A small firm builds robot welding stations to order, one customer at a time, about 60 a year. Its customers are structural-steel fabricators. Their beams and frames differ from day to day, and nobody has time to teach a robot each one. They need a gantry robotic welding system: a welding robot carried over the work and along its length, which finds the tacked seams by itself.

The work lies on trestles beside the system. Forklifts load it from the far long side, so nothing fixed may stand there. The hall crane passes overhead. The air carries spatter and grinding dust, and the system runs two shifts. The customer supplies the power socket, shielding gas, compressed air and a fenced area with a gate switch. The operator's desk may stand apart.

The maker is a steel-plate and machine-building shop. Its laser table takes 3 m, and it stocks no rolled beams.

| Need | Target or limit |
|---|---|
| Length of work | 12 m, the trade's stock length |
| Strip of work | 3 m wide, starting 0.4 m from the system's feet |
| Height of seams above floor | 0.4 to 1.2 m |
| Welding tool with its sensors | 6 kg |
| Run from end to end, 12 m | 30 s at most |
| Tacked parts out of place | up to 10 mm, found unaided |
| Floor strip | 17 m by 1.6 m at most |
| Overall height | 4.7 m at most |
| Total mass on the slab | 9 t at most |
| Largest single lift on site | 2 t, 7 m long |
| Supply | 380 V three-phase, 63 A socket |
| After an emergency stop | drives and welding source dead within 1 s |
| Service access to the top | 1.5 kN on any one foothold |

The designer's answer:

**Reaching a 3 m strip from one side**

The far edge of the work is 3.4 m from my feet, and the far side must stay free. A portal with a second leg is therefore out. An arm standing on a floor carriage would need well over 3 m of reach. So the arm hangs from a cantilever boom, on a column that travels along a floor track.

I size the arm at 800 mm from shoulder to elbow and 1,025 mm from elbow to wrist, with a 200 mm offset. That gives 2,014 mm from its first axis. The boom puts the shoulder 2,650 mm above the floor. With the torch upright, the wire tip is 690 mm below the wrist centre, and the neck's 48° bend gives the lean for fillets. For a seam at 0.4 m the wrist stands at 1.09 m, and the arm then reaches √(1.844² − 1.56²) + 0.17 = 1.15 m sideways. A fixed arm would need 1.5 m to cover the strip, so it gets a cross-slide. With 2,100 mm of slide travel the arm never has to reach more than about 0.5 m across, which leaves it room to go round flanges. The arm covers the whole height range, so I leave out a vertical slide.

**A machine that wants to fall over**

The boom weighs about 1.2 t, with its centre 1.3 m outside the front rail. Slide and arm add about 0.44 t at 3.16 m. Together, with the arm stretched outward, they tip with 30 kN m. Carriage, column and equipment, about 1.9 t at 0.4 m inside the rail, hold back 7.5 kN m. The rear rail, 900 mm away, must therefore pull down with 22.5 / 0.9 = 25 kN.

Plain wheels would need some 2.5 t of ballast over the rear rail, which takes a 7.9 t machine past the 9 t limit. Profile rails hold in both directions. The front rail carries 35 + 25 = 60 kN on four size 45 blocks. The arm hangs beyond the leftmost block, which takes about half of that, 30 kN of its 77.6 kN.

The uplift goes on into the floor. Each of the 26 feet has a levelling stud in a 25 mm plate with four anchors.

**Stiffness sets the plate, not strength**

The boom is a closed box, 480 by 490 mm, of 10 mm plate with a 20 mm wall behind the slide. Its second moment is about 8.1 × 10⁸ mm⁴. Slide and arm at full travel, 4.3 kN at 3.02 m, bend it by FL³/3EI = 0.23 mm. The column's lean adds about 0.4 mm. Stress at the root is only about 10 MPa. The load hangs half a metre beside the boom, and an open section of the same plates would twist several hundred times as far.

The track beams are welded from flats, because there is no rolled section: flanges 250 by 15 and 250 by 25, on a 260 by 10 web. With 50 kN between feet 1,325 mm apart they sag a little over 0.1 mm, bending and shear together. Sections of 3, 6 and 6 m bolt together, and each joint lies under the middle of a rail.

The laser table limits plates to 3 m, so the boom's floor, roof and walls are butted. Roof and right wall share a seam at mid-length. I accept that, since the stress there is about 5 MPa. The chain trough's two 5,996 mm lengths and the boom's 3,550 mm chain tray are still drawn in one piece each, and must be split before release.

Welding moves everything, so track, carriage, column, boom and slide are stress-relieved and straightened, and then their seats are milled 3 mm deep. A strip milled in the same holding locates each axis's master rail.

**Travel drives**

Both axes use the same module 3 rack, 25-tooth pinion (37.5 mm radius) and gearbox frame. Along the track, 26 N m × 15 × 0.94 / 0.0375 m gives just over 9.7 kN. Accelerating 3.5 t at 1 m/s² takes 3.5 kN. From 500 mm/s the rated force stops the carriage in about 45 mm, and the buffers stand 150 mm beyond the working travel.

On the boom, a 2 kW motor through 50:1 gives 11.9 kN at 150 mm/s. That is far more than the slide needs, but it is the same motor that drives the arm's first two axes. Both drives sit on slotted plates, and a jack screw sets the mesh.

**The arm, axis by axis**

J1 turns about a vertical line, so its 840 N m only accelerates and brakes. J2 is the tight one. Stretched level, the links and a 6 kg tool load it with about 0.93 kN m, against 1.1 kN m rated. J3 sees about 250 N m and has 410. J5 has 25 N m. After the wrist's own weight, that allows a 6 kg tool whose centre lies within 0.26 m of the flange. J4 carries the same moment with 34 N m. J6 has 10 N m for an off-centre load of under 2.

Base, turret and upper arm are ductile iron, for stiffness near the root. Elbow, forearm tube, fork and wrist are aluminium A356, because their weight loads J2 and J3. All are sand-cast with 1.5° of draft and about 3 mm of stock on the milled seats. At 60 a year, patterns suit these hollow shapes, and a metal die would be idle most of the time. Motors, reducers, bearings, rails, welding gear and sensors are bought.

**Cables, hoses and dirt**

Power, data, gas, air and the work lead come through an energy chain in a trough between the beams. Its 130 mm radius is 5.9 diameters of the 22 mm mains cable, so only chain cable rated for five diameters may go in. The arm's harness climbs inside the column and boom, crosses a second chain, and passes through the hollow J1. The 28 mm torch package runs through J4 and J6 in sleeves with rounded mouths.

The wire conduit hangs from a spring balancer. I estimate only about 60 mm to spare at the farthest pose, so its length must be proved on the first machine.

Pleated bellows cover all four rail runs. One pump greases twelve blocks and two pinions, since nobody will do that by hand over two shifts.

**Putting it up and keeping it running**

Foot plates go down first, then track sections, rails and racks. Carriage, column and boom follow as separate lifts, because together they weigh about 2.6 t. Each joint between them has M16 screws and two dowels. The arm is built aside and bolted up under the slide. The slide unscrews from its guide blocks and comes off sideways. The boom's end plate unscrews too, so the blocks can leave their rails. J1's end stop is an M10 screw, which is changed after a crash at speed.

**Check against the brief**

- Length of work: met, 12.0 m of travel.
- Strip and seam height: met by geometry, 1.15 m of sideways reach at the lowest seam against 0.5 m needed. Directly under the boom a keep-out zone shortens J2's swing.
- Tool, 6 kg: to be tested. J5 carries it within the 0.26 m given above, but J2's margin rests on estimated masses.
- 12 m run: met, about 25 s of the 30 s allowed: 12 / 0.5 = 24 s, and 0.5 s for starting and stopping.
- Parts 10 mm out of place: to be tested. A wide scanner finds the part, and a laser sensor beside the torch finds the seam. That sensor must also take out the 0.6 mm of sag.
- Floor strip: met, about 15.1 m by 1.42 m over the feet against 17 m by 1.6 m, and no more than 1.6 m with the ladder moved as below. On the work's side a beam set down could crush the live mains cable, so all lines but the work lead leave the track at its rear, and the operator's desk stands behind it, outside the fence. The work lead runs along the front feet, in the 0.4 m that the work leaves free, before it crosses to the work.
- Height: met, 4.26 m at the ladder's top, and 4.66 m with the guardrail named below, under the limit of 4.7 m.
- Mass: met on estimate. The budget is 7.1 t, but adding up the parts gives nearer 7.9 t where 9 t may stand, so the first machine gets weighed.
- Largest lift: met, a 6 m track section of about 1.4 t, where 7 m and 2 t may be lifted.
- Supply: met. Welder 36 A and controller 21 A make 57 A, and the 24 V supply adds about one more, 58 A in all from a 63 A socket.
- Emergency stop: to be tested. The axes brake at once. After 0.5 s a safety relay opens the drives' safe torque off and two contactors in series.
- Foothold, 1.5 kN: missed. A 20 mm rung over 308 mm sees 147 MPa, which it can take. A stay is a 20 by 3 mm tube that stands 74 mm off the boom. If the ladder's rear stile had only one, a foot close beside that stile could put up to 1,500 × 74 / 597 = 186 MPa on it, near the yield of stainless steel. So that stile has two stays to the boom, 200 mm apart, which halves the stress to 93 MPa. But the lowest rung is 1,550 mm above the floor, so the fitter needs a step. The ladder hangs over the track, so it can't just be made longer. It must move to the boom's tail, with two such stays on each stile and its foot fixed to the carriage, and come down to an ordinary first step within the 1.60 − 1.42 = 0.18 m that the floor strip leaves behind the track. That climb of over 3 m also needs a fall-arrest rail. The roof's rail is a 250 mm handhold and gives no fall protection. The roof needs a guardrail 1.1 m high on every open side, and a ledge along its right edge, since the chain leaves only 0.39 m to walk on and 0.5 m must stay clear between the rails. As the rail would end at 3.61 + 1.10 = 4.71 m, the column must be 50 mm shorter, which leaves 40 mm for an uneven slab. Three things have to be worked out first: how the guardrail clears the slide's chain arm, which sweeps over the roof's left edge; what a boom 50 mm lower takes from the arm's room over the highest seams; and how the ladder, its toe room and its hand grips share the 0.26 m between the boom's tail and the strip's rear edge, since longer stays raise the stress again. The model that follows still lacks the guardrail with its ledge, the shorter column, and the ladder's new place with its foot fixing and fall-arrest rail, and it can't be released until all three are in and the chain's trough and tray are split.

design.py (build123d, millimetres) builds the pieces and their assembly, and ends with product, the parts list, where each made piece names the folder of its shop programs. Its other words: bodies: what moves as one, the first standing still; joins: how the copies of a body hold; joints: a tree, each at 0 in the pose drawn; after: joints that move first; holds_by: the pair that keeps a setting, or hand, or load; stops: copies that meet at the end of a range; couples: gears, screws, belts and cables; cables: drawn only; order: each copy with the way it comes from, and how far; show: about six seconds of the product at work; stands: false if it is held, hung or bolted down; mounted: what a wall, door or bench holds; beside: lies by the product; slings: cloth or cord fast to two bodies; carries: the load of its use; yearly: how many are made in a year; spec: the ratings, loads, sizes and flows of such a product; drives: what moves each axis; tools: tool points with their payload; unit: two parts of one bought reducer or screw; tolerances: datums, sizes and fits that matter, by piece. Part 1 of 7:

FILE: design.py
"""Rail-travelling cantilever welding robot: floor track (X), boom slide (Y) and an inverted six-axis hollow-wrist arm."""

import math
from bisect import bisect
from collections import defaultdict, namedtuple
from functools import cache
from itertools import accumulate

from build123d import *


Servo = namedtuple("Servo", "frame length cap pilot pcd screw shaft stub key")
Reducer = namedtuple("Reducer", "od flange pcd count screw pilot back body high out out_pcd out_count out_screw recess bore offset reach")
Guide = namedtuple("Guide", "width high pitch screw sink top block_w block_l bolts thread")
Bellows = namedtuple("Bellows", "width high depth pleats")
Chain = namedtuple("Chain", "width high radius pitch")
Gear = namedtuple("Gear", "module teeth width")
Gland = namedtuple("Gland", "name nut thread cable flats")
Device = namedtuple("Device", "w h deep")
Ring = namedtuple("Ring", "od z seat moving")  # a frameless part: outside, span, its seat on the shaft, outside of the ring that turns
Seat = namedtuple("Seat", "plane face cuts")  # a machined side: its plane, the window (x0, x1, y0, y1) that is faced, its holes
Cut = namedtuple("Cut", "kind points d depth sunk", defaults=[0])  # depth counts from sunk below the seat's plane

CENTRE = [(0, 0)]


def grid(xs, ys):
    return [(x, y) for x in xs for y in ys]


def pair(middle, span):
    return middle - span / 2, middle + span / 2


def row(count, pitch, middle=0):
    return [middle + pitch * (k - (count - 1) / 2) for k in range(count)]


def ring(pcd, count, start=0, at=(0, 0)):
    turns = [math.radians(start + 360 * k / count) for k in range(count)]
    return [(at[0] + pcd / 2 * math.cos(t), at[1] + pcd / 2 * math.sin(t)) for t in turns]


def shifted(points, origins):
    return [(x + u, y + v) for u, v in origins for x, y in points]


def size(span):
    return span[1] - span[0]


# Metric fasteners: coarse pitch, ISO 273 clearance, ISO 4762 head and key, ISO 4017 and 4032 flats, head and nut
PITCH = {3: 0.5, 4: 0.7, 5: 0.8, 6: 1, 8: 1.25, 10: 1.5, 12: 1.75, 16: 2, 20: 2.5, 24: 3}
FINE_PITCH = {18: 1}  # IEC 60947-5-2 barrel switches
CLEAR = {3: 3.4, 4: 4.5, 5: 5.5, 6: 6.6, 8: 9, 10: 11, 12: 13.5, 16: 17.5, 24: 25}
CAP = {3: (5.5, 2.5), 4: (7, 3), 5: (8.5, 4), 6: (10, 5), 8: (13, 6), 10: (16, 8), 12: (18, 10), 16: (24, 14)}
BUTTON = {4: (7.6, 2.2, 2.5), 6: (10.5, 3.3, 4), 8: (14, 4.4, 5)}
CLINCH_HOLE = 5.4  # self-clinching nut M4
HEX = {6: (10, 4, 5.2), 8: (13, 5.3, 6.8), 16: (24, 10, 14.8), 24: (36, 15, 21.5)}
DOWEL, RACK_DOWEL, SMALL_DOWEL = (12, 30), (8, 45), (6, 16)  # ISO 2338
HEAVY_WASHER, FLANGE_WASHER, LOCK_WASHER = (30, 13, 6), (30, 17, 3), (11, 6.4, 1)  # DIN 7349 M12, ISO 7089 M16, DIN 6798 M6

# Guides, racks and travel drives
GUIDE_45 = Guide(45, 38, 105, 12, 17, 70, 86, 139, 60, (10, 17))  # ISO 12090 size 45
GUIDE_35 = Guide(34, 29, 80, 8, 12, 55, 70, 112, 50, (8, 12))  # ISO 12090 size 35
# Weldments are stress-relieved and straightened, then their seats are milled
SEAT_DEPTH, SEAT_ROOM = 3, 5
DATUM_STRIP = (2700, 10, 6)  # each axis's master rail lies against these, and the second rail is clocked from it
PINION = Gear(3, 25, 30)
PINION_R, PINION_LIFT = PINION.module * PINION.teeth / 2, 3
RACK_TEETH, RACK_W, RACK_BACK, RACK_SINK = 120, 29, 26, 9
RACK_L = RACK_TEETH * PINION.module * math.pi
RACK_HOLES, RACK_PINS = grid(row(5, 250), [15]), grid(pair(0, 750), [15])  # the dowel holes are reamed at assembly, through rack and seat together
GEARBOX_W, GEARBOX_L, GEARBOX_PILOT, GEARBOX_SHAFT, GEARBOX_KEY = 142, 150, 100, 40, 12  # DIN 6885 key 12 x 8
GEARBOX_HOLES = ring(140, 4, 45)
SUN_WALL, SUN_SCREW_Z = 8, GEARBOX_L - 20
OILER_AT, OILER_D = (-62, 0), 44
DRIVE_PLATE = (250, 190, 15)
DRIVE_SLOTS = grid(pair(0, 204), pair(0, 140))
DRIVE_OPENING = 170
JACK_BLOCK, JACK_Y, JACK_Z = (40, 20, 20), -120, 9
PRESS, BEARING_FIT = 0.04, 0.02  # interference of a pinion that is shrunk on its shaft, and of a bearing's outer ring
SLIP, GLUE_GAP = 0.03, 0.03  # play of a spigot or keyed hub, and for retaining compound
SERVO_180 = Servo(180, 270, 60, 114.3, 200, 12, 35, 70, 10)
SERVO_130 = Servo(130, 160, 45, 110, 145, 8, 22, 55, 6)
SERVO_100 = Servo(100, 130, 45, 95, 115, 8, 19, 45, 6)
SERVO_60 = Servo(60, 80, 24, 50, 70, 5, 11, 25, 4)
SHAFT_THREAD, GEAR_END, GEAR_SINK = (6, 16), 10, 6  # DIN 332 centre hole of a motor's shaft; the end wall of an input gear and its counterbore

# Track: three sections, each two H-beams tied together
SHORT, LONG = 3000, 6000
TRACK_X = (-7730, 7270)
SECTIONS = [(TRACK_X[0] + SHORT / 2, SHORT), (TRACK_X[0] + SHORT + LONG / 2, LONG), (TRACK_X[1] - LONG / 2, LONG)]
STATIONS = {SHORT: row(3, 1150), LONG: row(5, 1325)}
BEAM_Y, BED_Z = 450, 130
FLANGE_W, LOW_T, WEB_H, WEB_T, TOP_T = 250, 15, 260, 10, 25
BED_TOP = BED_Z + LOW_T + WEB_H + TOP_T
SEAT_Z = BED_TOP - SEAT_DEPTH
RIB_T, RIB_W, RIB_SPAN = 10, 115, 210
JOINT_T = 20
JOINT_BOLTS, JOINT_DOWELS = grid(pair(0, 150), row(3, 80, 145)), grid(pair(0, 210), [105])
STRAP_T, STRAP_BOLTS, STRAP_THREAD = 8, pair(150, 150), (8, 14)
TIE, TIE_WALL, TIE_Z = 100, 5, 295
TROUGH = (160, 110, 3)  # its walls guide both runs of the chain
TROUGH_Z = TIE_Z + TIE / 2
GLIDE_BAR = (5190, 40, 6)  # the chain's upper run rides on two of these beyond its fixed end
FOOT_PAD = (230, 110, 12)  # spreads a stud's load to two ribs
FOOT_PLATE, FOOT_Y, STUD_L = (160, 240, 25), 530, 190
ANCHORS = grid(pair(0, 104), (0, -130))  # M20, two of them astride the stud so that uplift doesn't prise the plate
STOP_H = 520
X_RAIL, X_END_RAIL = (3000, 29), (1425, 14)  # length and holes; each joint of the bed lies under the middle of a rail
X_RAIL_AT = SECTIONS[1][0] + (X_RAIL[0] + GUIDE_45.pitch) / 2
X_RAILS = [("X rail", X_RAIL[1], row(4, X_RAIL[0], X_RAIL_AT)), ("X end rail", X_END_RAIL[1], pair(X_RAIL_AT, 4 * X_RAIL[0] + X_END_RAIL[0]))]
X_TRAVEL, X_OVERRUN = 12000, 150  # the buffers stand this far beyond each end of the working travel
BUFFER_THREAD = (12, 20)
X_BUFFER, X_BUFFERS = (80, 80), grid(pair(0, 500), [585])

# Carriage
DECK_X, DECK_Y, DECK_T = (-280, 1250), (-588, 510), 25
RIM_H, RIM_T = 125, 12
SOLE_Z = SEAT_Z + GUIDE_45.top - SEAT_DEPTH
RIM_Z = SOLE_Z + DECK_T
DECK_Z = RIM_Z + RIM_H + DECK_T
DECK_RIBS = (234, 950)
SOLE_WINDOWS, SOLE_WINDOW_W = ((-220, 180), (1000, 1200)), 600  # for welding and painting the inside
X_BLOCKS = grid((-170, 80, 400, 1140), (-BEAM_Y, BEAM_Y))
X_PITCH_Y = 368
X_DRIVE = (700, X_PITCH_Y - PINION_R)
X_HOME = (sum(TRACK_X) - sum(DECK_X)) / 2
X_RANGE = pair(X_HOME, X_TRAVEL + 2 * X_OVERRUN)
X_RACKS, X_RACK_AT = 11, X_DRIVE[0] + X_HOME
X_LIMITS, X_FLAG, X_FLAG_T = [(470, -150), (325, -230)], (45, 245), 8  # a flag stays under its sensor right up to the buffer
SENSOR_H, SENSOR_GAP = 36, 7
X_POST_L = (size(TRACK_X) - size(DECK_X) - size(X_RANGE)) / 2 - X_BUFFER[1]
GUARD_L, GUARD_H, GUARD_T, GUARD_Z = 1500, 150, 2, 588
LEDGE = (25, 20)
GUARD_SCREWS = row(4, 460)

# Column: the front flares toward the work at foot and head
COLUMN_W, COLUMN_T, COLUMN_BACK = 480, 12, 315
FLANGE_T = 25 - SEAT_DEPTH
BOOM_Z = (3120, 3610)
COLUMN_SEAT = DECK_Z - SEAT_DEPTH
COLUMN_Z = (COLUMN_SEAT + FLANGE_T, BOOM_Z[0] - 2 * FLANGE_T)
COLUMN_H = size(COLUMN_Z)
COLUMN_FRONT = [(-505, 0), (-315, 625), (-315, 1765), (-505, COLUMN_H)]  # mid-line of the front plate
COLUMN_PORT = (0, 1150)
COLUMN_CABLE_Z = 800
COLUMN_DIAPHRAGMS = (660, 1260, 1720)
FLANGE_X, FLANGE_Y = (-280, 280), (-585, 380)
FLANGE_ENDS = (-555, 350)
FLANGE_BOLTS, FLANGE_DOWELS = grid(pair(0, 522), row(5, 190, -100)) + grid(pair(0, 220), FLANGE_ENDS), grid([0], FLANGE_ENDS)
CABLE_WAY, CABLE_PORT = 240, 200
STATION, STATION_AT, STATION_SCREWS = (72, 72, 60), (-160, 1500), grid([0], pair(0, 90))  # emergency stop at the ladder's foot

# Boom: walls butted where the plates end
BOOM_Y, BOOM_T, GUIDE_T, END_T = (-3930, 620), 10, 20, 12
BOOM_H = size(BOOM_Z)
BOOM_SEAMS = (-2790, -750)
GUIDE_Y = (BOOM_Y[0], -1180)
GUIDE_END = GUIDE_Y[1] + 40
GUIDE_X = -COLUMN_W / 2
END_X = -360
BOOM_DIAPHRAGMS = (-3250, -2450, -1850, -1120, -500, 300)
PAD_T = 25
Y_SEAT_X = GUIDE_X - PAD_T + SEAT_DEPTH
Y_RAILS, Y_RAIL_L, Y_RAIL_HOLES = (3200, 3520), 2700, 34
Y_MIDDLE = sum(GUIDE_Y) / 2
UPPER_PAD, LOWER_PAD = (3420, 3540), pair(Y_RAILS[0], 50)
Y_TRAVEL, Y_OVERRUN = 2100, 20
Y_BUFFER, Y_BUFFER_AT = (50, 50), (-335, 3335)
TRIP_BAR, TRIP_Z = ((-156, 26), 20, 25), 3326  # it covers an overtravel switch from the end of the working travel to the buffer
TRIP_D, TRIP_OUT, TRIP_L = 18, 45, 80
Y_TRIPS = [end + edge + side for end, edge, side in zip(pair(Y_MIDDLE, Y_TRAVEL), TRIP_BAR[0], pair(0, TRIP_D))]
LIMITS, LIMIT_Z, LIMIT_SCREWS, LIMIT_CABLE = (-3740, -1470), 3290, grid(pair(0, 60), [0]), 80
EYES, EYE_PAD = [(185, -3860), (-185, 540)], (70, 25)
BEACON = (80, -3897)
HANDRAIL_X, HANDRAIL_H, HANDRAIL_D, HANDRAIL_R = -100, 250, 28, 60
HANDRAIL = [(HANDRAIL_X, -3900, 0), (HANDRAIL_X, -3900, HANDRAIL_H), (HANDRAIL_X, -130, HANDRAIL_H), (-210, 160, HANDRAIL_H), (-210, 160, 0)]
HANDRAIL_POSTS = row(5, 660, -1520)
TIP_HOOP = [(-20, -3900, 0), (-20, -3900, 430), (215, -3780, 430), (215, -3780, 0)]
TRAY, TRAY_X, TRAY_Y = (160, 40, 4), -230, (-3920, -370)
BALANCER_AT, BALANCER_ARM = (-660, GUIDE_Y[1] + END_T + 8, 3400), 380

# Cross-slide
SLIDE_Y, SLIDE_W, SLIDE_T, CHEEK_T = -2730, 440, 25, 15
SLIDE_X = (-790, Y_SEAT_X - GUIDE_35.top + SEAT_DEPTH)
FLOOR_T = 30 - SEAT_DEPTH
SLIDE_Z = (3090, 3645)
SLIDE_KNEE, SLIDE_TOP, ROOF_T = 3305, -545, 8
SLIDE_IN = SLIDE_W - 2 * CHEEK_T
Y_BLOCKS = grid(pair(0, 280), Y_RAILS)
SLIDE_FIXTURE = grid(pair(0, 360), (200, 350))  # the mill's clamping screws
Y_DRIVE = (-60, 3385)
Y_PITCH_Z = Y_DRIVE[1] + PINION_R
Y_RANGE = pair(Y_MIDDLE - SLIDE_Y, Y_TRAVEL + 2 * Y_OVERRUN)
Y_RACKS, Y_RACK_AT = 2, Y_MIDDLE + Y_DRIVE[0]
Y_POST_L = (size(GUIDE_Y) - SLIDE_W - size(Y_RANGE)) / 2 - Y_BUFFER[1]
POST, POST_WALL, POST_X, POST_ARM = (80, 120), 4, -370, 215
FLAG_SCREWS, FLAG_Z = (-385, -360), 3282
DISTRIBUTOR, DISTRIBUTOR_AT, DISTRIBUTOR_SCREWS, GREASE_PORT = (80, 30, 20), (-480, 3550), grid(pair(0, 66), [0]), (130, 3400)

# Bellows and energy chains
X_BELLOWS, UPPER_BELLOWS, LOWER_BELLOWS = Bellows(248, 107, 35, 220), Bellows(190, 92, 26, 46), Bellows(120, 92, 26, 46)
BELLOWS_GAP, BELLOWS_FRAME = 3, 3
Y_BELLOWS = [(UPPER_BELLOWS, 3482), (LOWER_BELLOWS, Y_RAILS[0])]
X_CHAIN, Y_CHAIN = Chain(150, 50, 130, 90), Chain(130, 50, 140, 62)
CHAIN_TONGUE, CHAIN_LIFT = 50, 3
CHAIN_SCREWS = grid([-CHAIN_TONGUE / 2], pair(0, 104))
X_CHAIN_AT = (520, 100, TROUGH_Z + TROUGH[2])
X_CHAIN_LOOP, X_CHAIN_SAG = 4100, 80
Y_CHAIN_AT = (TRAY_X, Y_MIDDLE - POST[1] / 2, BOOM_Z[1] + TRAY[2])
Y_CHAIN_LOOP = 690
POST_Z = Y_CHAIN_AT[2] + 2 * Y_CHAIN.radius + 2 * CHAIN_LIFT
POST_H = POST_Z + POST[0] / 2 - SLIDE_Z[1] - ROOF_T
BOOM_PORT = (60, -2180)

# Ladder
LADDER_X, LADDER_Y, LADDER_Z = -335, (60, 400), (1420, 4160)
LADDER_D, LADDER_R, RUNG_D, RUNG_SET = 32, 80, 20, 8
POST_SOCKET, TUBE_WALL, WELD_RING = RUNG_D + 0.1, 3, 1
RUNGS = row(8, 300, 2600)
STAYS = [(LADDER_Y[0], 3440), (LADDER_Y[1], 3440), (LADDER_Y[1], 3240), (LADDER_Y[0], 2300), (LADDER_Y[0], 1700)]  # three to the boom, two to the column
STAY_PAD, STAY_SCREWS = (100, 50, 5), grid(pair(0, 70), [0])

# Shelves and what they carry
LEFT_SHELF_X, LEFT_SHELF_Y, LEFT_SHELF_Z = -700, (-370, 310), 985
SHELF_X, SHELF_Y, SHELF_Z = 1500, (-350, 310), 1300
SHELF_T, SHELF_PLATE_T, SHELF_BEAM = 5, 12, (50, 100, 4)
LEFT_SHELF_BOLTS = grid(pair(0, 400), (LEFT_SHELF_Z - 190, LEFT_SHELF_Z - 70))
SHELF_BOLTS = grid(row(3, 200), (SHELF_Z - 230, SHELF_Z - 60))
WELDER, WELDER_AT = (280, 600, 660), (490, -30, SHELF_Z)
CONTROLLER, CONTROLLER_AT = (590, 520, 630), (1155, -70, SHELF_Z)
SPOOL_FEEDER, SPOOL_FEEDER_AT = (240, 420, 280), (-500, -90, LEFT_SHELF_Z)
WELDER_FEET, CONTROLLER_FEET, SPOOL_FEEDER_FEET = grid(pair(0, 200), pair(0, 440)), grid(pair(0, 480), pair(0, 380)), grid(pair(0, 160), pair(0, 300))
CONTROLLER_SOCKETS = row(5, 100), row(3, 100, 250)
SPOOL_R, SPOOL_Z, SPINDLE_D, SPOOL_CAP, SPOOL_BRAKE_T = 100, (5, 60), 50, (72, 13.5, 10), 4  # ISO 544 spool S 200, 55 wide with a 50.5 bore
SPINDLE_L = SPOOL_Z[1] + SPOOL_BRAKE_T - 0.5  # the cap seats on the spindle's end and squeezes only the felt
CLEANER_AT = (50, COLUMN_FRONT[1][0] - COLUMN_T / 2, 1370)
CLEANER_BOLTS, CLEANER_FEET = grid(pair(0, 200), (0, 90)), grid(pair(0, 100), [-115])
LUBRICATOR_AT, LUBRICATOR_SCREWS = (DECK_X[0], 440, COLUMN_SEAT), grid([40], pair(0, 60))

# Drive box
BOX, BOX_T, BOX_STAND = (380, 300, 360), 2, 50
BOX_AT = (950, -400, DECK_Z + BOX_STAND)
BOX_LIP = 22
BOX_LEGS, BOX_LEG_SCREWS = pair(0, 300), grid([25], pair(0, 220))
DOOR, DOOR_GAP, DOOR_SEAL = (BOX[0] - 12, BOX[2] - 12), 2, (12, 3)
HINGE_AT, HINGE_Z, HINGE_R = (BOX[0] / 2 + 7, -10), pair(BOX[2] / 2, 240), 6
WALL_LEAF_SCREWS, DOOR_LEAF_SCREWS = grid([28], pair(0, 24)), grid([-50], pair(0, 24))
HINGE_WALL_SCREWS, HINGE_DOOR_SCREWS = shifted(WALL_LEAF_SCREWS, grid(HINGE_AT[1:], HINGE_Z)), shifted(DOOR_LEAF_SCREWS, grid(HINGE_AT[:1], HINGE_Z))
LOCK_AT, LOCK_L, LOCK_SQUARE, CAM_T = (-140, BOX[2] / 2), 14, 7, 3
CONTACTOR, BREAKER, SUPPLY, SAFETY_RELAY, STRIP = Device(55, 115, 132), Device(54, 86, 62), Device(65, 124, 127), Device(45, 100, 115), Device(100, 45, 40)
CONTACTORS, BREAKERS, SUPPLY_AT, SAFETY_AT, STRIP_AT = grid((-38, -98), [280]), grid((-38, -98), [165]), (28, 165), (25, 283), (115, 158)
DEVICE_SCREWS, STRIP_SCREWS = grid([0], pair(0, 70)), grid(pair(0, 80), [0])
BOARD, BOARD_AT, STANDOFF, HEADER_H = (100, 150, 1.6), (115, 260), 10, 9
BOARD_HOLES = grid(pair(0, BOARD[0] - 10), pair(0, BOARD[1] - 10))
BOARD_TERMINALS = {"supply": (-20, -64), "controller": (-42, 0), "tower": (42, 33), "pump": (42, 0), "cleaner": (42, -36)}
MAINS_GLAND, POWER_GLAND = Gland("Mains gland", "Mains gland nut", 32, 22, 40), Gland("Power gland", "Power gland nut", 25, 16, 30)
CABLE_GLAND, SIGNAL_GLAND = Gland("Cable gland", "Gland nut", 20, 12, 24), Gland("Signal gland", "Signal gland nut", 16, 7, 20)
BOX_GLANDS = {
    "mains": (MAINS_GLAND, (-142, 35)), "controller": (POWER_GLAND, (-85, 35)), "welder": (POWER_GLAND, (-30, 35)), "control": (CABLE_GLAND, (30, 35)), "console": (CABLE_GLAND, (90, 35)),
    **{name: (SIGNAL_GLAND, (x, 85)) for name, x in zip(("station", "tower", "pump", "cleaner"), row(4, 45, 70))},
}
BOX_STOP = (70, 270)
MAIN_SWITCH, SWITCH_BLOCK = (65, 220), (60, 64, 62)
BOX_VENTS, VENT_W, VENT_SCREWS = [(90, 85), (215, 285)], 92, grid(pair(0, 102), pair(0, 102))  # 92 x 92 filter fan cut-outs
BOX_EARTH, DECK_EARTH, LUG_REACH, LUG_H = (-75, 88), (875, -60), 12, 14

# Console
CONSOLE_AT, CONSOLE_W, CONSOLE_D, CONSOLE_T = (-4020, 2635, 0), 604, 450, 2  # behind the track, with its back toward it
CONSOLE_SIDE_T, CASTOR_H, CONSOLE_BASE_T = 3, 75, 10
CONSOLE_Z = CASTOR_H + CONSOLE_BASE_T
CONSOLE_FRONT = [(0, CONSOLE_Z), (0, 660), (-55, 860), (-55, 1100)]
DESK_KNEE, DESK_SLOPE, DESK_L, DESK_ARCH, DESK_CHIN = (-55 - CONSOLE_T, 1130), 55, 435, 60, 95
DESK_TOP = (DESK_KNEE[0] + DESK_L * math.cos(math.radians(DESK_SLOPE)), DESK_KNEE[1] + DESK_L * math.sin(math.radians(DESK_SLOPE)))
SCREEN, SCREEN_AT = (545, 315), 240
SCREEN_SCREWS = grid(pair(0, 525), pair(0, 260))
KEYPAD_AT, KEYPAD_PORT, KEYPAD_SCREWS = 445, (0, 420), grid(pair(0, 120), [-25])
DESK_SCREWS = shifted(SCREEN_SCREWS, [(0, SCREEN_AT)]) + shifted(KEYPAD_SCREWS, [(0, KEYPAD_AT)])
BUTTONS = grid(row(4, 102), [46])  # IEC 60947-5-1 holes of 22.5
DRAWER, DRAWER_Z, DRAWER_TRAVEL = (500, 300, 56), 920, 200
DRAWER_SCREWS = grid(pair(0, 546), (-20, 5))
CASTORS = grid(pair(0, 530), (40, CONSOLE_D - 40))
CONSOLE_GLANDS, CONSOLE_STRIP = [(CABLE_GLAND, (0, 160)), (SIGNAL_GLAND, (60, 160))], (0, 640)

# Arm. Its own frame has X forward, Y away from the mounting face (down) and Z along the shoulder's axis.
ARM_AT, ARM_TURN = (-560, SLIDE_Y, SLIDE_Z[0]), 4
SHOULDER = (170, 440)
UPPER_ARM, ELBOW_OFFSET, FOREARM = 800, 200, 1025
STOCK, DRAFT, CLAMP_SINK = 3, 1.5, (17, 14)
ZERO_MARK = (4, 3)  # a dimple on each side of a joint; with a pin gauge in both, its encoder is set
J1 = Reducer(274, 22, 256, 12, 10, 236, 35, 226, 45, 180, 140, 8, 12, 5, 60, 97, 7)
J2 = Reducer(222, 20, 206, 12, 8, 186, 15, 186, 65, 150, 110, 8, 12, 5, 0, 0, 30)
J3 = Reducer(190, 18, 175, 12, 8, 156, 15, 156, 65, 125, 90, 8, 10, 5, 0, 0, 20)
J4 = Reducer(120, 10, 105, 8, 5, 92, 16, 0, 10, 85, 65, 8, 5, 0, 55, 0, -3)
J5 = Reducer(90, 6, 80, 8, 4, 60, 1, 68, 26, 54, 34, 6, 4, 4, 0, 0, 12)
J6 = Reducer(92, 7, 85, 8, 3, 78, 16, 78, 19, 72, 52, 6, 4, 2, 41, 0, 3)
BASE_W, BASE_T, BASE_R, BASE_H, BASE_WALL, BASE_REAR = 340, 25, 153, 200, 14, -195
BASE_BOLTS, BASE_DOWELS = grid(pair(0, 280), pair(0, 280)), grid([0], pair(0, 310))
PANEL, PANEL_Z, PANEL_SCREWS = (180, 140, 3), 110, grid(pair(0, 156), pair(0, 116))
PLUG, PLUG_CUT_OUT, PLUG_SCREWS = (43, 113, 100), (35, 82), grid(pair(0, 32), pair(0, 103))  # housing size 16 B
POWER_PLUG, SIGNAL_PLUG, BATTERY_AT, BATTERY_SCREWS = (-42, 0), (6, 0), (46, 0), grid([0], pair(0, 70))
TURRET_Y, TURRET_R, TURRET_H, TURRET_PAD, TURRET_NOSE, TURRET_TAIL = BASE_H + 3, 150, 87, 95, -168, -178
J1_SEAT = BASE_H - J1.recess + J1.high - TURRET_Y
# Just past each end of J1's range the head of a screw in a lug of the turret meets a rib on the base's plug box; the screw is changed after a crash
J1_STOP_R, J1_STOP_SCREW, J1_STOP_LUG, J1_STOP_RIB = 175, (10, 30), (30, 45), 10
J1_STOP = 180 - math.degrees(math.asin((CAP[J1_STOP_SCREW[0]][0] + J1_STOP_RIB) / 2 / J1_STOP_R))
EAR = (SHOULDER[0], SHOULDER[1] - TURRET_Y)
EAR_FACE, EAR_FLOOR = 60, 25
J2_EAR, J3_EAR = (120, 92), (102, 74)  # outside and motor pocket radii
NOSE_SCREWS, TAIL_SCREWS = grid(pair(0, 100), (22, 62)), grid((12, 48), [50])
ARM_Z = (EAR_FACE + J2.high - J2.recess, 204)
ARM_HALF = size(ARM_Z) / 2
ARM_HUBS = [(0, 104, 74, J2), (UPPER_ARM, 88, 60, J3)]  # place, outside and pocket radii, reducer
ARM_WALL, HUB_FLOOR = 8, 24
SHANK = [(30, 92, 38), (110, 82, 38), (220, 71, 37), (380, 62, 36), (520, 60, 36), (670, 66, 37), (770, 76, 38)]  # along, half width, half thickness
ARM_PORTS, PORT_D, PORT_SPOT, ARM_PORT_SUNK = [(175, 0), (640, 0)], 36, 46, 7
ELBOW_FRONT, CASE_L, CASE_SINK = 160, 68, 15
ELBOW_SHELL = [(-12, 168, 250, 42), (2, 150, 262, 58), (30, 112, 267, 68), (62, 93, 268, 72), (110, 92, 268, 72), (ELBOW_FRONT + 2 * STOCK, 92, 268, 72)]
ELBOW_ROOM = [(-3, 174, 240, 32), (10, 156, 253, 49), (34, 122, 259, 60), (58, 104, 260, 64), (112, 100, 260, 64), (140, 101, 254, 58), (ELBOW_FRONT + 60, 101, 254, 58)]
CASE_OUTLINE = (pair(0, 144), (-108, 68), 38)
CASE_SCREWS, CASE_DOWELS = grid(pair(0, 104), (-88, 48)), grid(pair(0, 130), [-22])
DOWEL_POSITION = 0.02  # these blind holes cannot be reamed together, so each is held to this zone
J4_PINION, J4_WHEEL = Gear(1, 46, 12), Gear(1, 74, 10)
J4_MOTOR = (0, -J4_PINION.module * (J4_PINION.teeth + J4_WHEEL.teeth) / 2)
J4_GEAR_Z, J4_SEAT, J4_INPUT, J4_KEY = 16, 44, 62, 4
J4_BEARING, J4_BEARING_SINK = (55, 120, 15), 5.4  # crossed roller ring RU85, which alone carries the forearm
LUG_SCREWS = grid([-120], (-6, 30))
ELBOW_PORT, ELBOW_PORT_Z = (105, 185), 70
COLLAR_D, TUBE_D, TUBE_BORE, COLLAR_T, HUB_T = 128, 100, 84, 12, 26
COLLAR_SCREWS, COLLAR_THREAD = ring(115, 8, 22.5), (5, 10)
PILOT_RING = (90, 80, 8)
HUB_X = ELBOW_FRONT + J4_SEAT + J4.high + J4_BEARING[2]
FORK_X = -425
TUBE_L = FOREARM + FORK_X - HUB_X - HUB_T
CHEEK_REAR, CHEEK_H = (-355, 48), 116
FORK_IN, FORK_OUT, FORK_GAP = 56, 70, -270
CHANNEL_D, CHANNEL_Y = 52, -6  # for the torch cable and the wrist's leads
COVER_H, COVER_WALL = 31, 4
COVER_SCREWS = [(-250, 8), (-250, 80), (-80, -17), (-80, 55)]
CHEEK_PORTS, CHEEK_PORT_D = [(-200, 40), (-155, 33), (-110, 26), (-65, 16)], 25
BELT_PITCH, BELT_W, BELT_TEETH, PULLEY_TEETH = 3, 9, 260, (30, 40)  # HTD 3M
J5_MOTOR = (-332.5, 58)
MOTOR_PLATE, MOTOR_SLOTS = (104, 72, 5), grid(pair(0, 88), pair(0, 30))
PULLEY_Z, PULLEY_H = -FORK_OUT - 9, 14
IDLE_BEARING = (60, 78, 10)  # 6812
WRIST_R, WRIST_PAD, WRIST_Z, J6_SEAT = 52, 54, (8, 100), 85
J6_INPUT, J6_SOCKET, BRAKE_FLATS, FLATS_PLAY = 45, 12, 46, 0.1
J4_SLEEVE, J6_SLEEVE = (50, 2, 91), (40, 1.5, 92)  # keep the cables off the fast hollow input shafts
# Inside the wrist, from its floor upward, each part stops on a step of its own
J6_SEAL, J6_BEARING = Ring(47, (23, 27), J6_SLEEVE[0], 0), Ring(58, (28, 35), 45, 50)
ENCODER, BRAKE, STATOR = Ring(70, (36, 42), 45, 53), Ring(73, (43, 53), 48, 56), Ring(76, (54, 66), 50, 58)
ROTOR_COLLAR = (53, 68)
FLANGE_Z, TOOL_FLANGE = J6_SEAT + J6.high - J6.recess, (80, 14)
TOOL_SCREWS, TOOL_PIN, TOOL_BORE, TOOL_SPIGOT = ring(63, 4, 45), ring(63, 1), 40.02, 6  # ISO 9409-1-63-4-M6, with its 40 H7 bore
MOUNT_D, MOUNT_H, TORCH_H, NECK_H, NECK_TIP, NECK_ANGLE = 77, 72, 98, 310, 140, 48
MOUNT_PORT, SENSOR_BRACKET_T, MOUNT_SCREWS, SENSOR_SCREWS = 55, 6, grid(pair(0, 18), [30]), grid([0], (95, 125))
FEEDER_AT, FEEDER_SCREWS = (-220, ELBOW_OFFSET), grid((-280, -40), pair(0, 90))
FEED_MOTOR_SCREWS, INLET_SCREWS = grid([-235], pair(0, 80)), grid([-272], (-32, 18))
SCANNER, SCANNER_AT, SCANNER_SCREWS = (354, 110, 65), (-95, 445), grid(pair(0, 90), [-35])
SHIELD_COVER, SHIELD_COVER_AT, SHIELD_SCREWS = (156, 166, 3), (-12, 203), grid(pair(0, 136), pair(0, 146))
BRACKET_T = 6
HOSE_D, HOSE_Z, HOSE_CLAMP, HOSE_SCREWS = 42, 30, (30, 72, 57), grid([0], pair(0, 56))
FLOOR_CLAMP, ARM_CLAMPS, FEEDER_CLAMP = (-210, -100), [(140, 0), (440, 0)], (-140, 280)
HOSE_PAD = (40, 84)


# ---------------------------------------------------------------- features that many pieces share

XY, YZ, XZ = Plane.XY, Plane.YZ, Plane.XZ
CUT = Mode.SUBTRACT


def face_at(origin, normal, x):
    return Plane(origin, x_dir=x, z_dir=normal)


UNDER = face_at((0, 0, 0), (0, 0, -1), (1, 0, 0))


def rod(d, z0, z1, points=CENTRE, plane=XY, mode=Mode.ADD):
    with Locations(*[plane.location * Pos(x, y, (z0 + z1) / 2) for x, y in points]):
        Cylinder(d / 2, abs(z1 - z0), mode=mode)


def bore(d, z0, z1, points=CENTRE, plane=XY):
    rod(d, z0, z1, points, plane, CUT)


def slab(xs, ys, zs, r=0, plane=XY, mode=Mode.ADD, points=CENTRE, taper=0):
    """A block between two values on each axis of the plane, its upright edges rounded by r."""
    with BuildSketch(plane.offset(zs[0])) as outline:
        with Locations(*shifted(points, [(sum(xs) / 2, sum(ys) / 2)])):
            RectangleRounded(size(xs), size(ys), r) if r else Rectangle(size(xs), size(ys))
    extrude(outline.sketch, amount=size(zs), taper=taper, mode=mode)


def prism(corners, zs, r=0, plane=XY, mode=Mode.ADD):
    with BuildSketch(plane.offset(zs[0])) as outline:
        Polygon(*corners, align=None)
        if r:
            fillet(outline.vertices(), r)
    extrude(outline.sketch, amount=size(zs), dir=plane.z_dir, mode=mode)


def turned(profile, plane=XY, mode=Mode.ADD):
    """Revolves (radius, z) or (radius, z, fillet) corners about the plane's normal."""
    with BuildSketch(face_at(plane.origin, -plane.y_dir, plane.x_dir)) as half:
        Polygon(*[p[:2] for p in profile], align=None)
        for corner in (p for p in profile if len(p) > 2):
            fillet(half.vertices().sort_by_distance(corner[:2])[0], corner[2])
    revolve(half.sketch, Axis(plane.origin, plane.z_dir), mode=mode)


def pointed(d, depth):
    """The end of a profile that a twist drill leaves."""
    return [(d / 2, -depth), (0, -depth - 0.3 * d)]


def sink(profile, points, plane):
    with BuildPart() as hole:
        turned([(0, 0), *profile])
    with Locations(*[plane.location * Pos(x, y) for x, y in points]):
        add(hole.part, mode=CUT)


def tap_drill(d):
    return round(d - PITCH[d] + 0.01, 1)


def tapped(d, depth, points=CENTRE, plane=XY):
    """Blind threads below the plane, each with its tap drill's run-out and point."""
    sink([(d / 2, 0), (d / 2, -depth), (tap_drill(d) / 2, -depth), *pointed(tap_drill(d), depth + 2 * PITCH[d])], points, plane)


def plate(outline, t, *holes, r=0):
    """A flat piece on z = 0: a rectangle (xs, ys) or a list of corners, with (diameter, points) holes."""
    with BuildPart() as piece:
        slab(*outline, (0, t), r) if len(outline) == 2 else prism(outline, (0, t), r)
        for d, points in holes:
            bore(d, 0, t, points)
    return piece.part


def folded(line, t, width):
    """Sheet bent along a mid-line in (y, z), with an inside radius of 1.5 t (3 t in plate), and its width along x."""
    inside = t * (3 if t >= 12 else 1.5)
    with BuildPart() as piece:
        with BuildLine(YZ) as path:
            FilletPolyline(*line, radius=inside + t / 2)
        heading = Vector(0, *line[1]) - Vector(0, *line[0])
        with BuildSketch(face_at((0, *line[0]), heading, (1, 0, 0))):
            Rectangle(width, t)
        sweep(path=path.wire())
    return piece.part


def box_tube(w, h, wall, zs, plane=XY):
    slab(pair(0, w), pair(0, h), zs, 2 * wall, plane)
    slab(pair(0, w - 2 * wall), pair(0, h - 2 * wall), zs, wall, plane, CUT)


def channel(section, length, screws=()):
    w, h, wall = section
    with BuildPart() as piece:
        slab(pair(0, length), pair(0, w), (0, h))
        slab(pair(0, length), pair(0, w - 2 * wall), (wall, h), mode=CUT)
        if screws:
            bore(CLEAR[6], 0, wall, screws)
    return piece.part


def tube(d, wall, length):
    with BuildPart() as piece:
        rod(d, 0, length)
        bore(d - 2 * wall, 0, length)
    return piece.part


def bent_tube(corners, d, wall, radius):
    with BuildPart() as piece:
        with BuildLine() as path:
            last = Vector(corners[0])
            for a, b, c in zip(*[[Vector(p) for p in corners[k:]] for k in range(3)]):
                come, go = (b - a).normalized(), (c - b).normalized()
                back = radius * math.tan(math.radians(come.get_angle(go)) / 2)
                Line(last, b - come * back)
                last = b + go * back
                TangentArc(b - come * back, last, tangent=come)
            Line(last, corners[-1])
        with BuildSketch(Plane(corners[0], z_dir=Vector(corners[1]) - Vector(corners[0]))):
            Circle(d / 2)
            Circle(d / 2 - wall, mode=CUT)
        sweep(path=path.wire())
    return piece.part


def key_top(shaft, key):
    return round(shaft / 2 + 0.3 * key, 1)


def keyed_bore(shaft, key, z0, z1):
    bore(shaft, z0, z1)
    slab((0, key_top(shaft, key) + 0.2), pair(0, key), (z0, z1), mode=CUT)


def toothed(gear):
    """A spur wheel on z = 0 with 20 degree involute flanks, a tooth on +x and 0.06 modules of backlash."""
    m, n, alpha = gear.module, gear.teeth, math.radians(20)
    pitch = m * n / 2
    base, root, tip = pitch * math.cos(alpha), pitch - 1.25 * m, pitch + m

    def flank(r, tooth, side):
        roll = math.acos(min(base / r, 1))
        half = (math.pi / 2 - 0.06) / n + math.tan(alpha) - alpha - math.tan(roll) + roll
        return Vector(r, 0).rotate(Axis.Z, 360 * tooth / n + side * math.degrees(half))

    start = max(base, root)
    with BuildLine() as tooth:
        for side in (-1, 1):
            ThreePointArc(*[flank(r, 0, side) for r in (start, (3 * start + 2 * tip) / 5, tip)])
            if start > root:
                Line(flank(root, 0, side), flank(start, 0, side))
        Line(flank(tip, 0, -1), flank(tip, 0, 1))
        Line(flank(root, 0, 1), flank(root, 1, -1))
    with BuildPart() as wheel:
        extrude(Face(Wire([edge.rotate(Axis.Z, 360 * k / n) for k in range(n) for edge in tooth.edges()])), amount=gear.width, dir=(0, 0, 1))
    return wheel.part


def machine(seats):
    """Takes each seat's face, bores and holes out of the piece; a "fit" has a lead-in of 0.4, a "clamp" hole takes a fixture screw, "back" faces a collar from behind."""
    for seat in seats:
        if seat.face:
            slab(seat.face[:2], seat.face[2:], (0, 4 * STOCK), plane=seat.plane, mode=CUT)
        for cut in seat.cuts:
            top = seat.plane.offset(-cut.sunk)
            if cut.kind == "tap":
                tapped(cut.d, cut.depth, cut.points, top)
            elif cut.kind == "mark":
                sink([(cut.d / 2, 0), *pointed(cut.d, cut.depth)], cut.points, top)
            elif cut.kind == "clamp":
                sink([(CLAMP_SINK[0] / 2, 0), *pointed(*CLAMP_SINK)], cut.points, top)
                bore(cut.d, -cut.depth, 0, cut.points, top)
            elif cut.kind == "back":
                turned([(cut.d / 2, 0), (cut.d, 0), (cut.d, -cut.depth), (cut.d / 2, -cut.depth)], top, CUT)
            elif cut.kind == "window":
                slab(pair(0, cut.d[0]), pair(0, cut.d[1]), (-cut.depth, 0), cut.d[2], top, CUT, cut.points)
            elif cut.kind == "fit":
                r = cut.d / 2
                for x, y in cut.points:
                    turned([(0, 0), (r + 0.4, 0), (r, -0.4), (r, -cut.depth), (0, -cut.depth)], Plane(top.location * Pos(x, y)), CUT)
            else:
                bore(cut.d, -cut.depth, 0, cut.points, top)


def finished(blank, cores, seats):
    with BuildPart() as piece:
        add(blank)
        for core in cores:
            add(core, mode=CUT)
        machine(seats)
    return piece.part


def seated(blank, seats):
    return finished(blank, [], seats)


def strips(skin, xs, *bands):
    """Seats that run right through along the x of a plate's skin."""
    return [Seat(skin.offset(-SEAT_DEPTH), (*xs, *band), []) for band in bands]


def shouldered(middle, width):
    return middle - width / 2, middle + width / 2 + SEAT_ROOM


def zero_mark(at, out=(1, 0, 0)):
    return Seat(Plane(at, z_dir=out), None, [Cut("mark", CENTRE, *ZERO_MARK)])


# ---------------------------------------------------------------- fasteners


def hexagon(flats, zs, mode=Mode.ADD):
    prism(ring(flats / math.cos(math.pi / 6), 6), zs, mode=mode)


def make_cap_screw(d, length):
    head, key = CAP[d]
    with BuildPart() as screw:
        rod(d, -length, 0)
        rod(head, 0, d)
        hexagon(key, (0.45 * d, d), CUT)
    return screw.part


def make_button_screw(d, length):
    head, high, key = BUTTON[d]
    with BuildPart() as screw:
        turned([(0, -length), (d / 2, -length), (d / 2, 0), (head / 2, 0), (head / 2, 0.3 * high), (0.27 * head, high), (0, high)])
        hexagon(key, (0.3 * high, high), CUT)
    return screw.part


def make_hex_bolt(d, length):
    with BuildPart() as bolt:
        rod(d, -length, 0)
        hexagon(HEX[d][0], (0, HEX[d][1]))
    return bolt.part


def nut(d):
    with BuildPart() as piece:
        hexagon(HEX[d][0], (0, HEX[d][2]))
        bore(d, 0, HEX[d][2])
    return piece.part


def make_joint_nut():
    return nut(16)


def make_levelling_nut():
    return nut(24)


def make_jack_nut():
    return nut(8)


def make_small_nut():
    return nut(6)


def make_clinch_nut():
    with BuildPart() as piece:
        rod(7.9, 0, 2)
        rod(CLINCH_HOLE, -0.9, 0)
        bore(4, -0.9, 2)
    return piece.part


def make_levelling_stud():
    with BuildPart() as stud:
        rod(24, -STUD_L, 0)
    return stud.part


def make_set_screw(d, length):
    with BuildPart() as screw:
        rod(d, -length, 0)
        chamfer(screw.edges().sort_by(Axis.Z)[0], d / 10)
        hexagon(d / 2, (-d / 2, 0), CUT)
    return screw.part


def washer(d, hole, t):
    return tube(d, (d - hole) / 2, t)


def make_heavy_washer():
    return washer(*HEAVY_WASHER)


def make_flange_washer():
    return washer(*FLANGE_WASHER)


def make_lock_washer():
    return washer(*LOCK_WASHER)


def dowel(d, length):
    with BuildPart() as pin:
        rod(d, 0, length)
        chamfer(pin.edges().filter_by(GeomType.CIRCLE), d / 10)
    return pin.part


def make_dowel():
    return dowel(*DOWEL)


def make_rack_dowel():
    return dowel(*RACK_DOWEL)


def make_small_dowel():
    return dowel(*SMALL_DOWEL)


def make_standoff():
    return tube(4.2, 0.6, STANDOFF)


def make_lifting_eye():
    with BuildPart() as eye:
        rod(24, -36, 0)
        rod(50, 0, 18)
        with Locations(YZ.location * Pos(0, 46)):
            Torus(35, 10)
    return eye.part


# ---------------------------------------------------------------- bought motors, reducers and guides


def servo_holes(s, at=(0, 0)):
    return ring(s.pcd, 4, 45, at)


def servo_flange(s):
    return round(s.frame / 10)


def servo_stator(s):
    """Flange on z = 0, shaft toward -z; the corners are fluted for the screws."""
    square, t = pair(0, s.frame), servo_flange(s)
    with BuildPart() as case:
        slab(square, square, (0, s.length), s.frame / 12)
        rod(s.pilot - 0.04, -3, 0)
        flute = s.pcd / math.sqrt(8) - CAP[s.screw][0] / 2 - 1
        slab(square, square, (t, s.length), CAP[s.screw][0] / 2, mode=CUT, points=grid(*[pair(0, 2 * flute + s.frame)] * 2))
        bore(CLEAR[s.screw], 0, t, servo_holes(s))
        bore(s.frame * 0.55 + 1, t, s.length)
        bore(s.shaft + 0.2, -3, t)
        if s.frame > 60:
            rod(28, s.frame / 2 - 1, s.frame / 2 + 22, [(0, s.length - 24)], YZ)  # keyed power and brake socket
    return case.part


def servo_rotor(s):
    with BuildPart() as rotor:
        rod(s.shaft, -s.stub, s.length + s.cap / 2)
        rod(s.frame * 0.55, servo_flange(s) + 0.5, s.length - 0.5)  # magnets
        slab((0, key_top(s.shaft, s.key)), pair(0, s.key), (1 - s.stub, -0.3 * s.stub))
        if s.frame > 60:
            bore(SHAFT_THREAD[0], -s.stub, SHAFT_THREAD[1] - s.stub)
    return rotor.part


def servo_encoder(s):
    """Spring brake and absolute encoder under the round end cap."""
    r, top = 0.45 * s.frame, s.length + s.cap
    with BuildPart() as cap:
        turned([(0, s.length), (r, s.length), (r, top, s.frame / 14), (0, top)])
        bore(s.shaft + 0.2, s.length, s.length + s.cap / 2 + 1)
        if s.frame > 60:
            rod(18, r - 3, r + 12, [(0, s.length + 0.4 * s.cap)], YZ)  # keyed encoder socket
        else:
            rod(12, top, top + 3)  # one keyed socket for power, brake and encoder
    return cap.part


def make_servo_180_stator():
    return servo_stator(SERVO_180)


def make_servo_180_rotor():
    return servo_rotor(SERVO_180)


def make_servo_180_brake_and_encoder():
    return servo_encoder(SERVO_180)


def make_servo_130_stator():
    return servo_stator(SERVO_130)


def make_servo_130_rotor():
    return servo_rotor(SERVO_130)


def make_servo_130_brake_and_encoder():
    return servo_encoder(SERVO_130)


def make_servo_100_stator():
    return servo_stator(SERVO_100)


def make_servo_100_rotor():
    return servo_rotor(SERVO_100)


def make_servo_100_brake_and_encoder():
    return servo_encoder(SERVO_100)


def make_servo_60_stator():
    return servo_stator(SERVO_60)


def make_servo_60_rotor():
    return servo_rotor(SERVO_60)


def make_servo_60_brake_and_encoder():
    return servo_encoder(SERVO_60)


def case_holes(r, at=(0, 0)):
    return ring(r.pcd, r.count, 180 / r.count, at)


def output_holes(r, at=(0, 0)):
    return ring(r.out_pcd, r.out_count, 180 / r.out_count, at)


def reducer_case(r, input_d):
    """The flange stands on z = 0 with the input's pilot below it; the output turns in the top."""
    with BuildPart() as case:
        rod(r.pilot - 0.04, -r.back + 0.2, 0)
        rod(r.od - 0.04, 0, r.flange)
        if r.body:
            rod(r.body - 0.04, r.flange, r.high - r.recess - 1)
        bore(CLEAR[r.screw], 0, r.flange, case_holes(r))
        bore(r.out + 0.1, r.reach + 0.4, r.high)
        bore(input_d + 0.2, -r.back, r.reach + 0.4, [(0, r.offset)])
        if r.offset:
            bore(r.bore, -r.back, r.high)
    return case.part


def reducer_output(r):
    with BuildPart() as output:
        rod(r.out - 0.04, r.reach + 0.5, r.high)
        chamfer(output.edges().sort_by(Axis.Z)[-1], 0.5)
        bore(r.out_screw, r.high - 2 * r.out_screw, r.high, output_holes(r))
        if r.bore:
            bore(r.bore, r.reach, r.high)
    return output.part


def input_gear(r, s):
    """The cycloidal reducer's input gear, keyed and screwed to the motor's shaft; its teeth aren't drawn."""
    with BuildPart() as gear:
        rod(s.shaft + 12, r.reach - s.stub, r.reach)
        keyed_bore(s.shaft + SLIP, s.key, r.reach - s.stub, r.reach - GEAR_END)
        with Locations(XY.offset(r.reach)):
            CounterBoreHole(CLEAR[SHAFT_THREAD[0]] / 2, 5.5, GEAR_SINK, GEAR_END)
    return gear.part


def wave_generator(r, d, stub, key=0):
    with BuildPart() as shaft:
        rod(d, -r.back - stub, r.reach)
        if key:
            slab((0, key_top(d, key)), pair(0, key), (1 - r.back - stub, -r.back - 3))
        if r.bore:
            bore(r.bore, -r.back - stub, r.reach)
    return shaft.part


def make_j1_reducer_case():
    return reducer_case(J1, SERVO_130.shaft + 12)


def make_j1_reducer_output():
    return reducer_output(J1)


def make_j1_reducer_input():
    return input_gear(J1, SERVO_130)


def make_j2_reducer_case():
    return reducer_case(J2, SERVO_130.shaft + 12)


def make_j2_reducer_output():
    return reducer_output(J2)


def make_j2_reducer_input():
    return input_gear(J2, SERVO_130)


def make_j3_reducer_case():
    return reducer_case(J3, SERVO_100.shaft + 12)


def make_j3_reducer_output():
    return reducer_output(J3)


def make_j3_reducer_input():
    return input_gear(J3, SERVO_100)


def make_j4_reducer_case():
    return reducer_case(J4, J4_INPUT)


def make_j4_reducer_output():
    return reducer_output(J4)


def make_j4_reducer_input():
    return wave_generator(J4, J4_INPUT, J4_SEAT - J4.back - J4_GEAR_Z, J4_KEY)


def make_j4_bearing_outer():
    _, od, wide = J4_BEARING
    with BuildPart() as race:
        rod(od - SLIP, 0, wide)
        chamfer(race.edges().filter_by(GeomType.CIRCLE), 0.6)
        bore(J4.out + 0.1, 0, wide)
        with Locations(XY.offset(wide)), Locations(*case_holes(J4)):
            CounterBoreHole(CLEAR[J4.screw] / 2, 4.75, J4_BEARING_SINK, wide)
    return race.part


def make_j4_bearing_inner():
    inside, _, wide = J4_BEARING
    with BuildPart() as race:
        rod(J4.out, 0, wide)
        bore(inside, 0, wide)
        bore(CLEAR[J4.out_screw], 0, wide, output_holes(J4))
    return race.part


def make_j5_reducer_case():
    return reducer_case(J5, 10)


def make_j5_reducer_output():
    return reducer_output(J5)


def make_j5_reducer_input():
    return wave_generator(J5, 10, 17, 3)


def make_j6_reducer_case():
    return reducer_case(J6, J6_INPUT)


def make_j6_reducer_output():
    return reducer_output(J6)


def make_j6_reducer_input():
    return wave_generator(J6, J6_INPUT, J6_SEAT - J6.back - ROTOR_COLLAR[1] + J6_SOCKET)


def gearbox_case(s):
    """Planetary gearbox: output face on z = 0, adapter for the servo on top."""
    with BuildPart() as case:
        rod(GEARBOX_PILOT - 0.04, -12, 0)
        slab(pair(0, GEARBOX_W), pair(0, GEARBOX_W), (0, 30), 16)
        rod(GEARBOX_W - 6, 30, GEARBOX_L - 35)
        slab(pair(0, s.frame), pair(0, s.frame), (GEARBOX_L - 35, GEARBOX_L), s.frame / 12)
        bore(10, 0, 20, GEARBOX_HOLES)
        bore(s.screw, GEARBOX_L - 2 * s.screw, GEARBOX_L, servo_holes(s))
        bore(s.pilot, GEARBOX_L - 4, GEARBOX_L)
        bore(s.shaft + 2 * SUN_WALL + 1, 60, GEARBOX_L)
        bore(8, 0, s.frame, [(0, SUN_SCREW_Z)], XZ)  # a key reaches the input's set screw through this
        bore(50.2, -12, 60)
    return case.part


def gearbox_output(stand):
    """Stand is the height of the gearbox's face over the rack's seat."""
    end = PINION_LIFT - stand
    with BuildPart() as shaft:
        rod(50, end + PINION.width, 59.9)
        rod(GEARBOX_SHAFT, end + 0.5, end + PINION.width)
        slab((0, key_top(GEARBOX_SHAFT, GEARBOX_KEY)), pair(0, GEARBOX_KEY), (end + 2, end + PINION.width - 1))
    return shaft.part


def gearbox_input(s):
    with BuildPart() as sun:
        rod(s.shaft + 2 * SUN_WALL, 60.1, GEARBOX_L - 8)
        keyed_bore(s.shaft + SLIP, s.key, GEARBOX_L - s.stub - 2, GEARBOX_L)
        bore(6, 0, s.frame, [(0, SUN_SCREW_Z)], XZ)
    return sun.part


def drive_stand(guide):
    carrier = DECK_T if guide == GUIDE_45 else SLIDE_T
    return guide.top + carrier - SEAT_DEPTH + DRIVE_PLATE[2]


def make_x_gearbox_case():
    return gearbox_case(SERVO_180)


def make_x_gearbox_output():
    return gearbox_output(drive_stand(GUIDE_45))


def make_x_gearbox_input():
    return gearbox_input(SERVO_180)


def make_y_gearbox_case():
    return gearbox_case(SERVO_130)

def make_y_gearbox_output():
    return gearbox_output(drive_stand(GUIDE_35))


def make_y_gearbox_input():
    return gearbox_input(SERVO_130)


def rail_section(g, play=0):
    w, waist, h = g.width / 2 + play, 0.37 * g.width + play, g.high
    half = [(w, 0), (w, 0.45 * h), (waist, 0.58 * h), (waist, 0.68 * h), (w, 0.8 * h), (w, h + play)]
    return half + [(-y, z) for y, z in half[::-1]]


def rail(g, length, count):
    holes = grid(row(count, g.pitch), [0])
    with BuildPart() as piece:
        prism(rail_section(g), pair(0, length), plane=YZ)
        bore(CLEAR[g.screw], 0, g.high, holes)
        bore(CAP[g.screw][0] + 1.5, g.high - g.sink, g.high, holes)
    return piece.part


def block_holes(g):
    return grid(pair(0, g.bolts), pair(0, g.bolts))


def guide_block(g):
    with BuildPart() as piece:
        slab(pair(0, 0.7 * g.block_l), pair(0, g.block_w), (g.high / 4, g.top))
        slab(pair(0, g.block_l), pair(0, g.block_w - 2), (g.high / 4, g.top - 8))  # end caps and scrapers
        prism(rail_section(g, 0.05), pair(0, g.block_l), plane=YZ, mode=CUT)
        bore(g.thread[0], g.top - g.thread[1], g.top, block_holes(g))
    return piece.part


def datum_strip():
    """Stitch-welded beside a rail's seat; its flank is milled back to y = 0, and its top to clear the blocks, in the same holding as the seat."""
    length, w, t = DATUM_STRIP
    flank = face_at((0, SEAT_DEPTH, 0), (0, 1, 0), (-1, 0, 0))
    along, across = pair(0, length), (SEAT_DEPTH - w, SEAT_DEPTH)
    return plate((along, across), t), strips(XY.offset(t), along, across) + strips(flank, along, (0, t))


def make_datum_strip():
    return seated(*datum_strip())


def make_x_rail():
    return rail(GUIDE_45, *X_RAIL)


def make_x_end_rail():
    return rail(GUIDE_45, *X_END_RAIL)


def make_x_block():
    return guide_block(GUIDE_45)


def make_y_rail():
    return rail(GUIDE_35, Y_RAIL_L, Y_RAIL_HOLES)


def make_y_block():
    return guide_block(GUIDE_35)


def rack_holes(lengths, holes=RACK_HOLES):
    return shifted(holes, grid(row(lengths, RACK_L), [0]))


def rack_set(lengths):
    """Pitch line on y = 0, teeth toward -y, a gap in the middle; the butted lengths are drawn as one"""
    m, half = PINION.module, lengths * RACK_L / 2
    tip, root = [math.pi * m / 4 + h * math.tan(math.radians(20)) for h in (-m, 1.25 * m)]
    teeth = shifted([(-root, 1.25 * m), (-tip, -m), (tip, -m), (root, 1.25 * m)], grid(row(lengths * RACK_TEETH, math.pi * m), [0]))
    outline = Wire.make_polygon([(-half, RACK_BACK), (-half, 1.25 * m), *teeth, (half, 1.25 * m), (half, RACK_BACK)])
    with BuildPart() as rack:
        extrude(Face(outline), amount=RACK_W, dir=(0, 0, 1), clean=False)
        with Locations(XY.offset(RACK_W)), Locations(*rack_holes(lengths)):
            CounterBoreHole(CLEAR[8] / 2, 7, RACK_SINK, RACK_W)
        bore(RACK_DOWEL[0], 0, RACK_W, rack_holes(lengths, RACK_PINS))
    return rack.part


def make_x_rack():
    return rack_set(X_RACKS)


def make_y_rack():
    return rack_set(Y_RACKS)


def make_pinion():
    with BuildPart() as pinion:
        add(toothed(PINION))
        keyed_bore(GEARBOX_SHAFT - PRESS, GEARBOX_KEY, 0, PINION.width)
    return pinion.part


def oiler(guide):
    """A felt roller that runs on the pinion; grease comes through its hollow stud, which hangs from z = 0."""
    end = PINION_LIFT + DRIVE_PLATE[2] - drive_stand(guide)
    with BuildPart() as roller:
        rod(8, 0, 12)
        rod(14, end + PINION.width, 0)
        rod(OILER_D, end, end + PINION.width)
    return roller.part


def make_x_pinion_oiler():
    return oiler(GUIDE_45)


def make_y_pinion_oiler():
    return oiler(GUIDE_35)


DRIVE_PLATE_SEATS = [
    Seat(XY.offset(DRIVE_PLATE[2]), None, [Cut(*cut, DRIVE_PLATE[2])]) for cut in (("fit", CENTRE, GEARBOX_PILOT), ("drill", GEARBOX_HOLES, CLEAR[10]), ("drill", [OILER_AT], 8))]


def drive_plate_blank():
    w, h, t = DRIVE_PLATE
    with BuildPart() as piece:
        slab(pair(0, w), pair(0, h), (0, t), 8)
        with BuildSketch():
            with Locations(*DRIVE_SLOTS):
                SlotOverall(20, CLEAR[12], rotation=90)
        extrude(amount=t, mode=CUT)
        bore(GEARBOX_PILOT - 4, 0, t)
    return piece.part


def make_drive_plate():
    return finished(drive_plate_blank(), [], DRIVE_PLATE_SEATS)


def make_jack_block():
    w, d, h = JACK_BLOCK
    with BuildPart() as piece:
        slab(pair(0, w), pair(0, d), (0, h))
        bore(8, *pair(0, d), [(0, JACK_Z)], XZ)
    return piece.part


def buffer(d, length):
    with BuildPart() as piece:
        turned([(0, -18), (6, -18), (6, 0), (d / 2, 0), (d / 2, length, d / 8), (0, length)])
    return piece.part


def make_x_buffer():
    return buffer(*X_BUFFER)


def make_y_buffer():
    return buffer(*Y_BUFFER)


def make_x_buffer_post():
    with BuildPart() as piece:
        rod(60, 0, X_POST_L)
        tapped(*BUFFER_THREAD, plane=XY.offset(X_POST_L))
    return piece.part


def make_y_buffer_post():
    """It stands on the boom's guide wall; its origin is the buffer's stud."""
    return plate(((END_X - Y_BUFFER_AT[0], GUIDE_X - Y_BUFFER_AT[0]), pair(0, 60)), Y_POST_L, (BUFFER_THREAD[0], CENTRE))


def bellows_screws(b):
    return grid(pair(0, b.width / 2), [b.high + 13])


def bellows(b, length):
    """Pleated U-shaped way cover along x, with an end frame and its screw tab at each end."""

    def arch(inset, wall, high=0):
        w, h = b.width / 2 - inset, b.high - inset
        return [(w, 0), (w, h + high), (-w, h + high), (-w, 0), (wall - w, 0), (wall - w, h - wall), (w - wall, h - wall), (w - wall, 0)]

    folds = row(2 * b.pleats + 1, (length / 2 - BELLOWS_FRAME) / b.pleats, length / 2)
    with BuildPart() as cover:
        with BuildSketch(YZ, YZ.offset(length - BELLOWS_FRAME)):
            Polygon(*arch(0, b.depth + 3, 22), align=None)
            with Locations(*bellows_screws(b)):
                Circle(CLEAR[6] / 2, mode=CUT)
        extrude(amount=BELLOWS_FRAME)
        add(Solid.make_loft([Wire.make_polygon([(x, *p) for p in arch(0 if k % 2 else b.depth, 1.5)]) for k, x in enumerate(folds)], ruled=True), clean=False)
    return cover.part


def make_track_bellows_left():
    return bellows(X_BELLOWS, DECK_X[0] - TRACK_X[0])


def make_track_bellows_right():
    return bellows(X_BELLOWS, TRACK_X[1] - DECK_X[1])


def make_upper_bellows_outer():
    return bellows(UPPER_BELLOWS, SLIDE_Y - SLIDE_W / 2 - GUIDE_Y[0])


def make_upper_bellows_inner():
    return bellows(UPPER_BELLOWS, GUIDE_Y[1] - SLIDE_Y - SLIDE_W / 2)


def make_lower_bellows_outer():
    return bellows(LOWER_BELLOWS, SLIDE_Y - SLIDE_W / 2 - GUIDE_Y[0])


def make_lower_bellows_inner():
    return bellows(LOWER_BELLOWS, GUIDE_Y[1] - SLIDE_Y - SLIDE_W / 2)
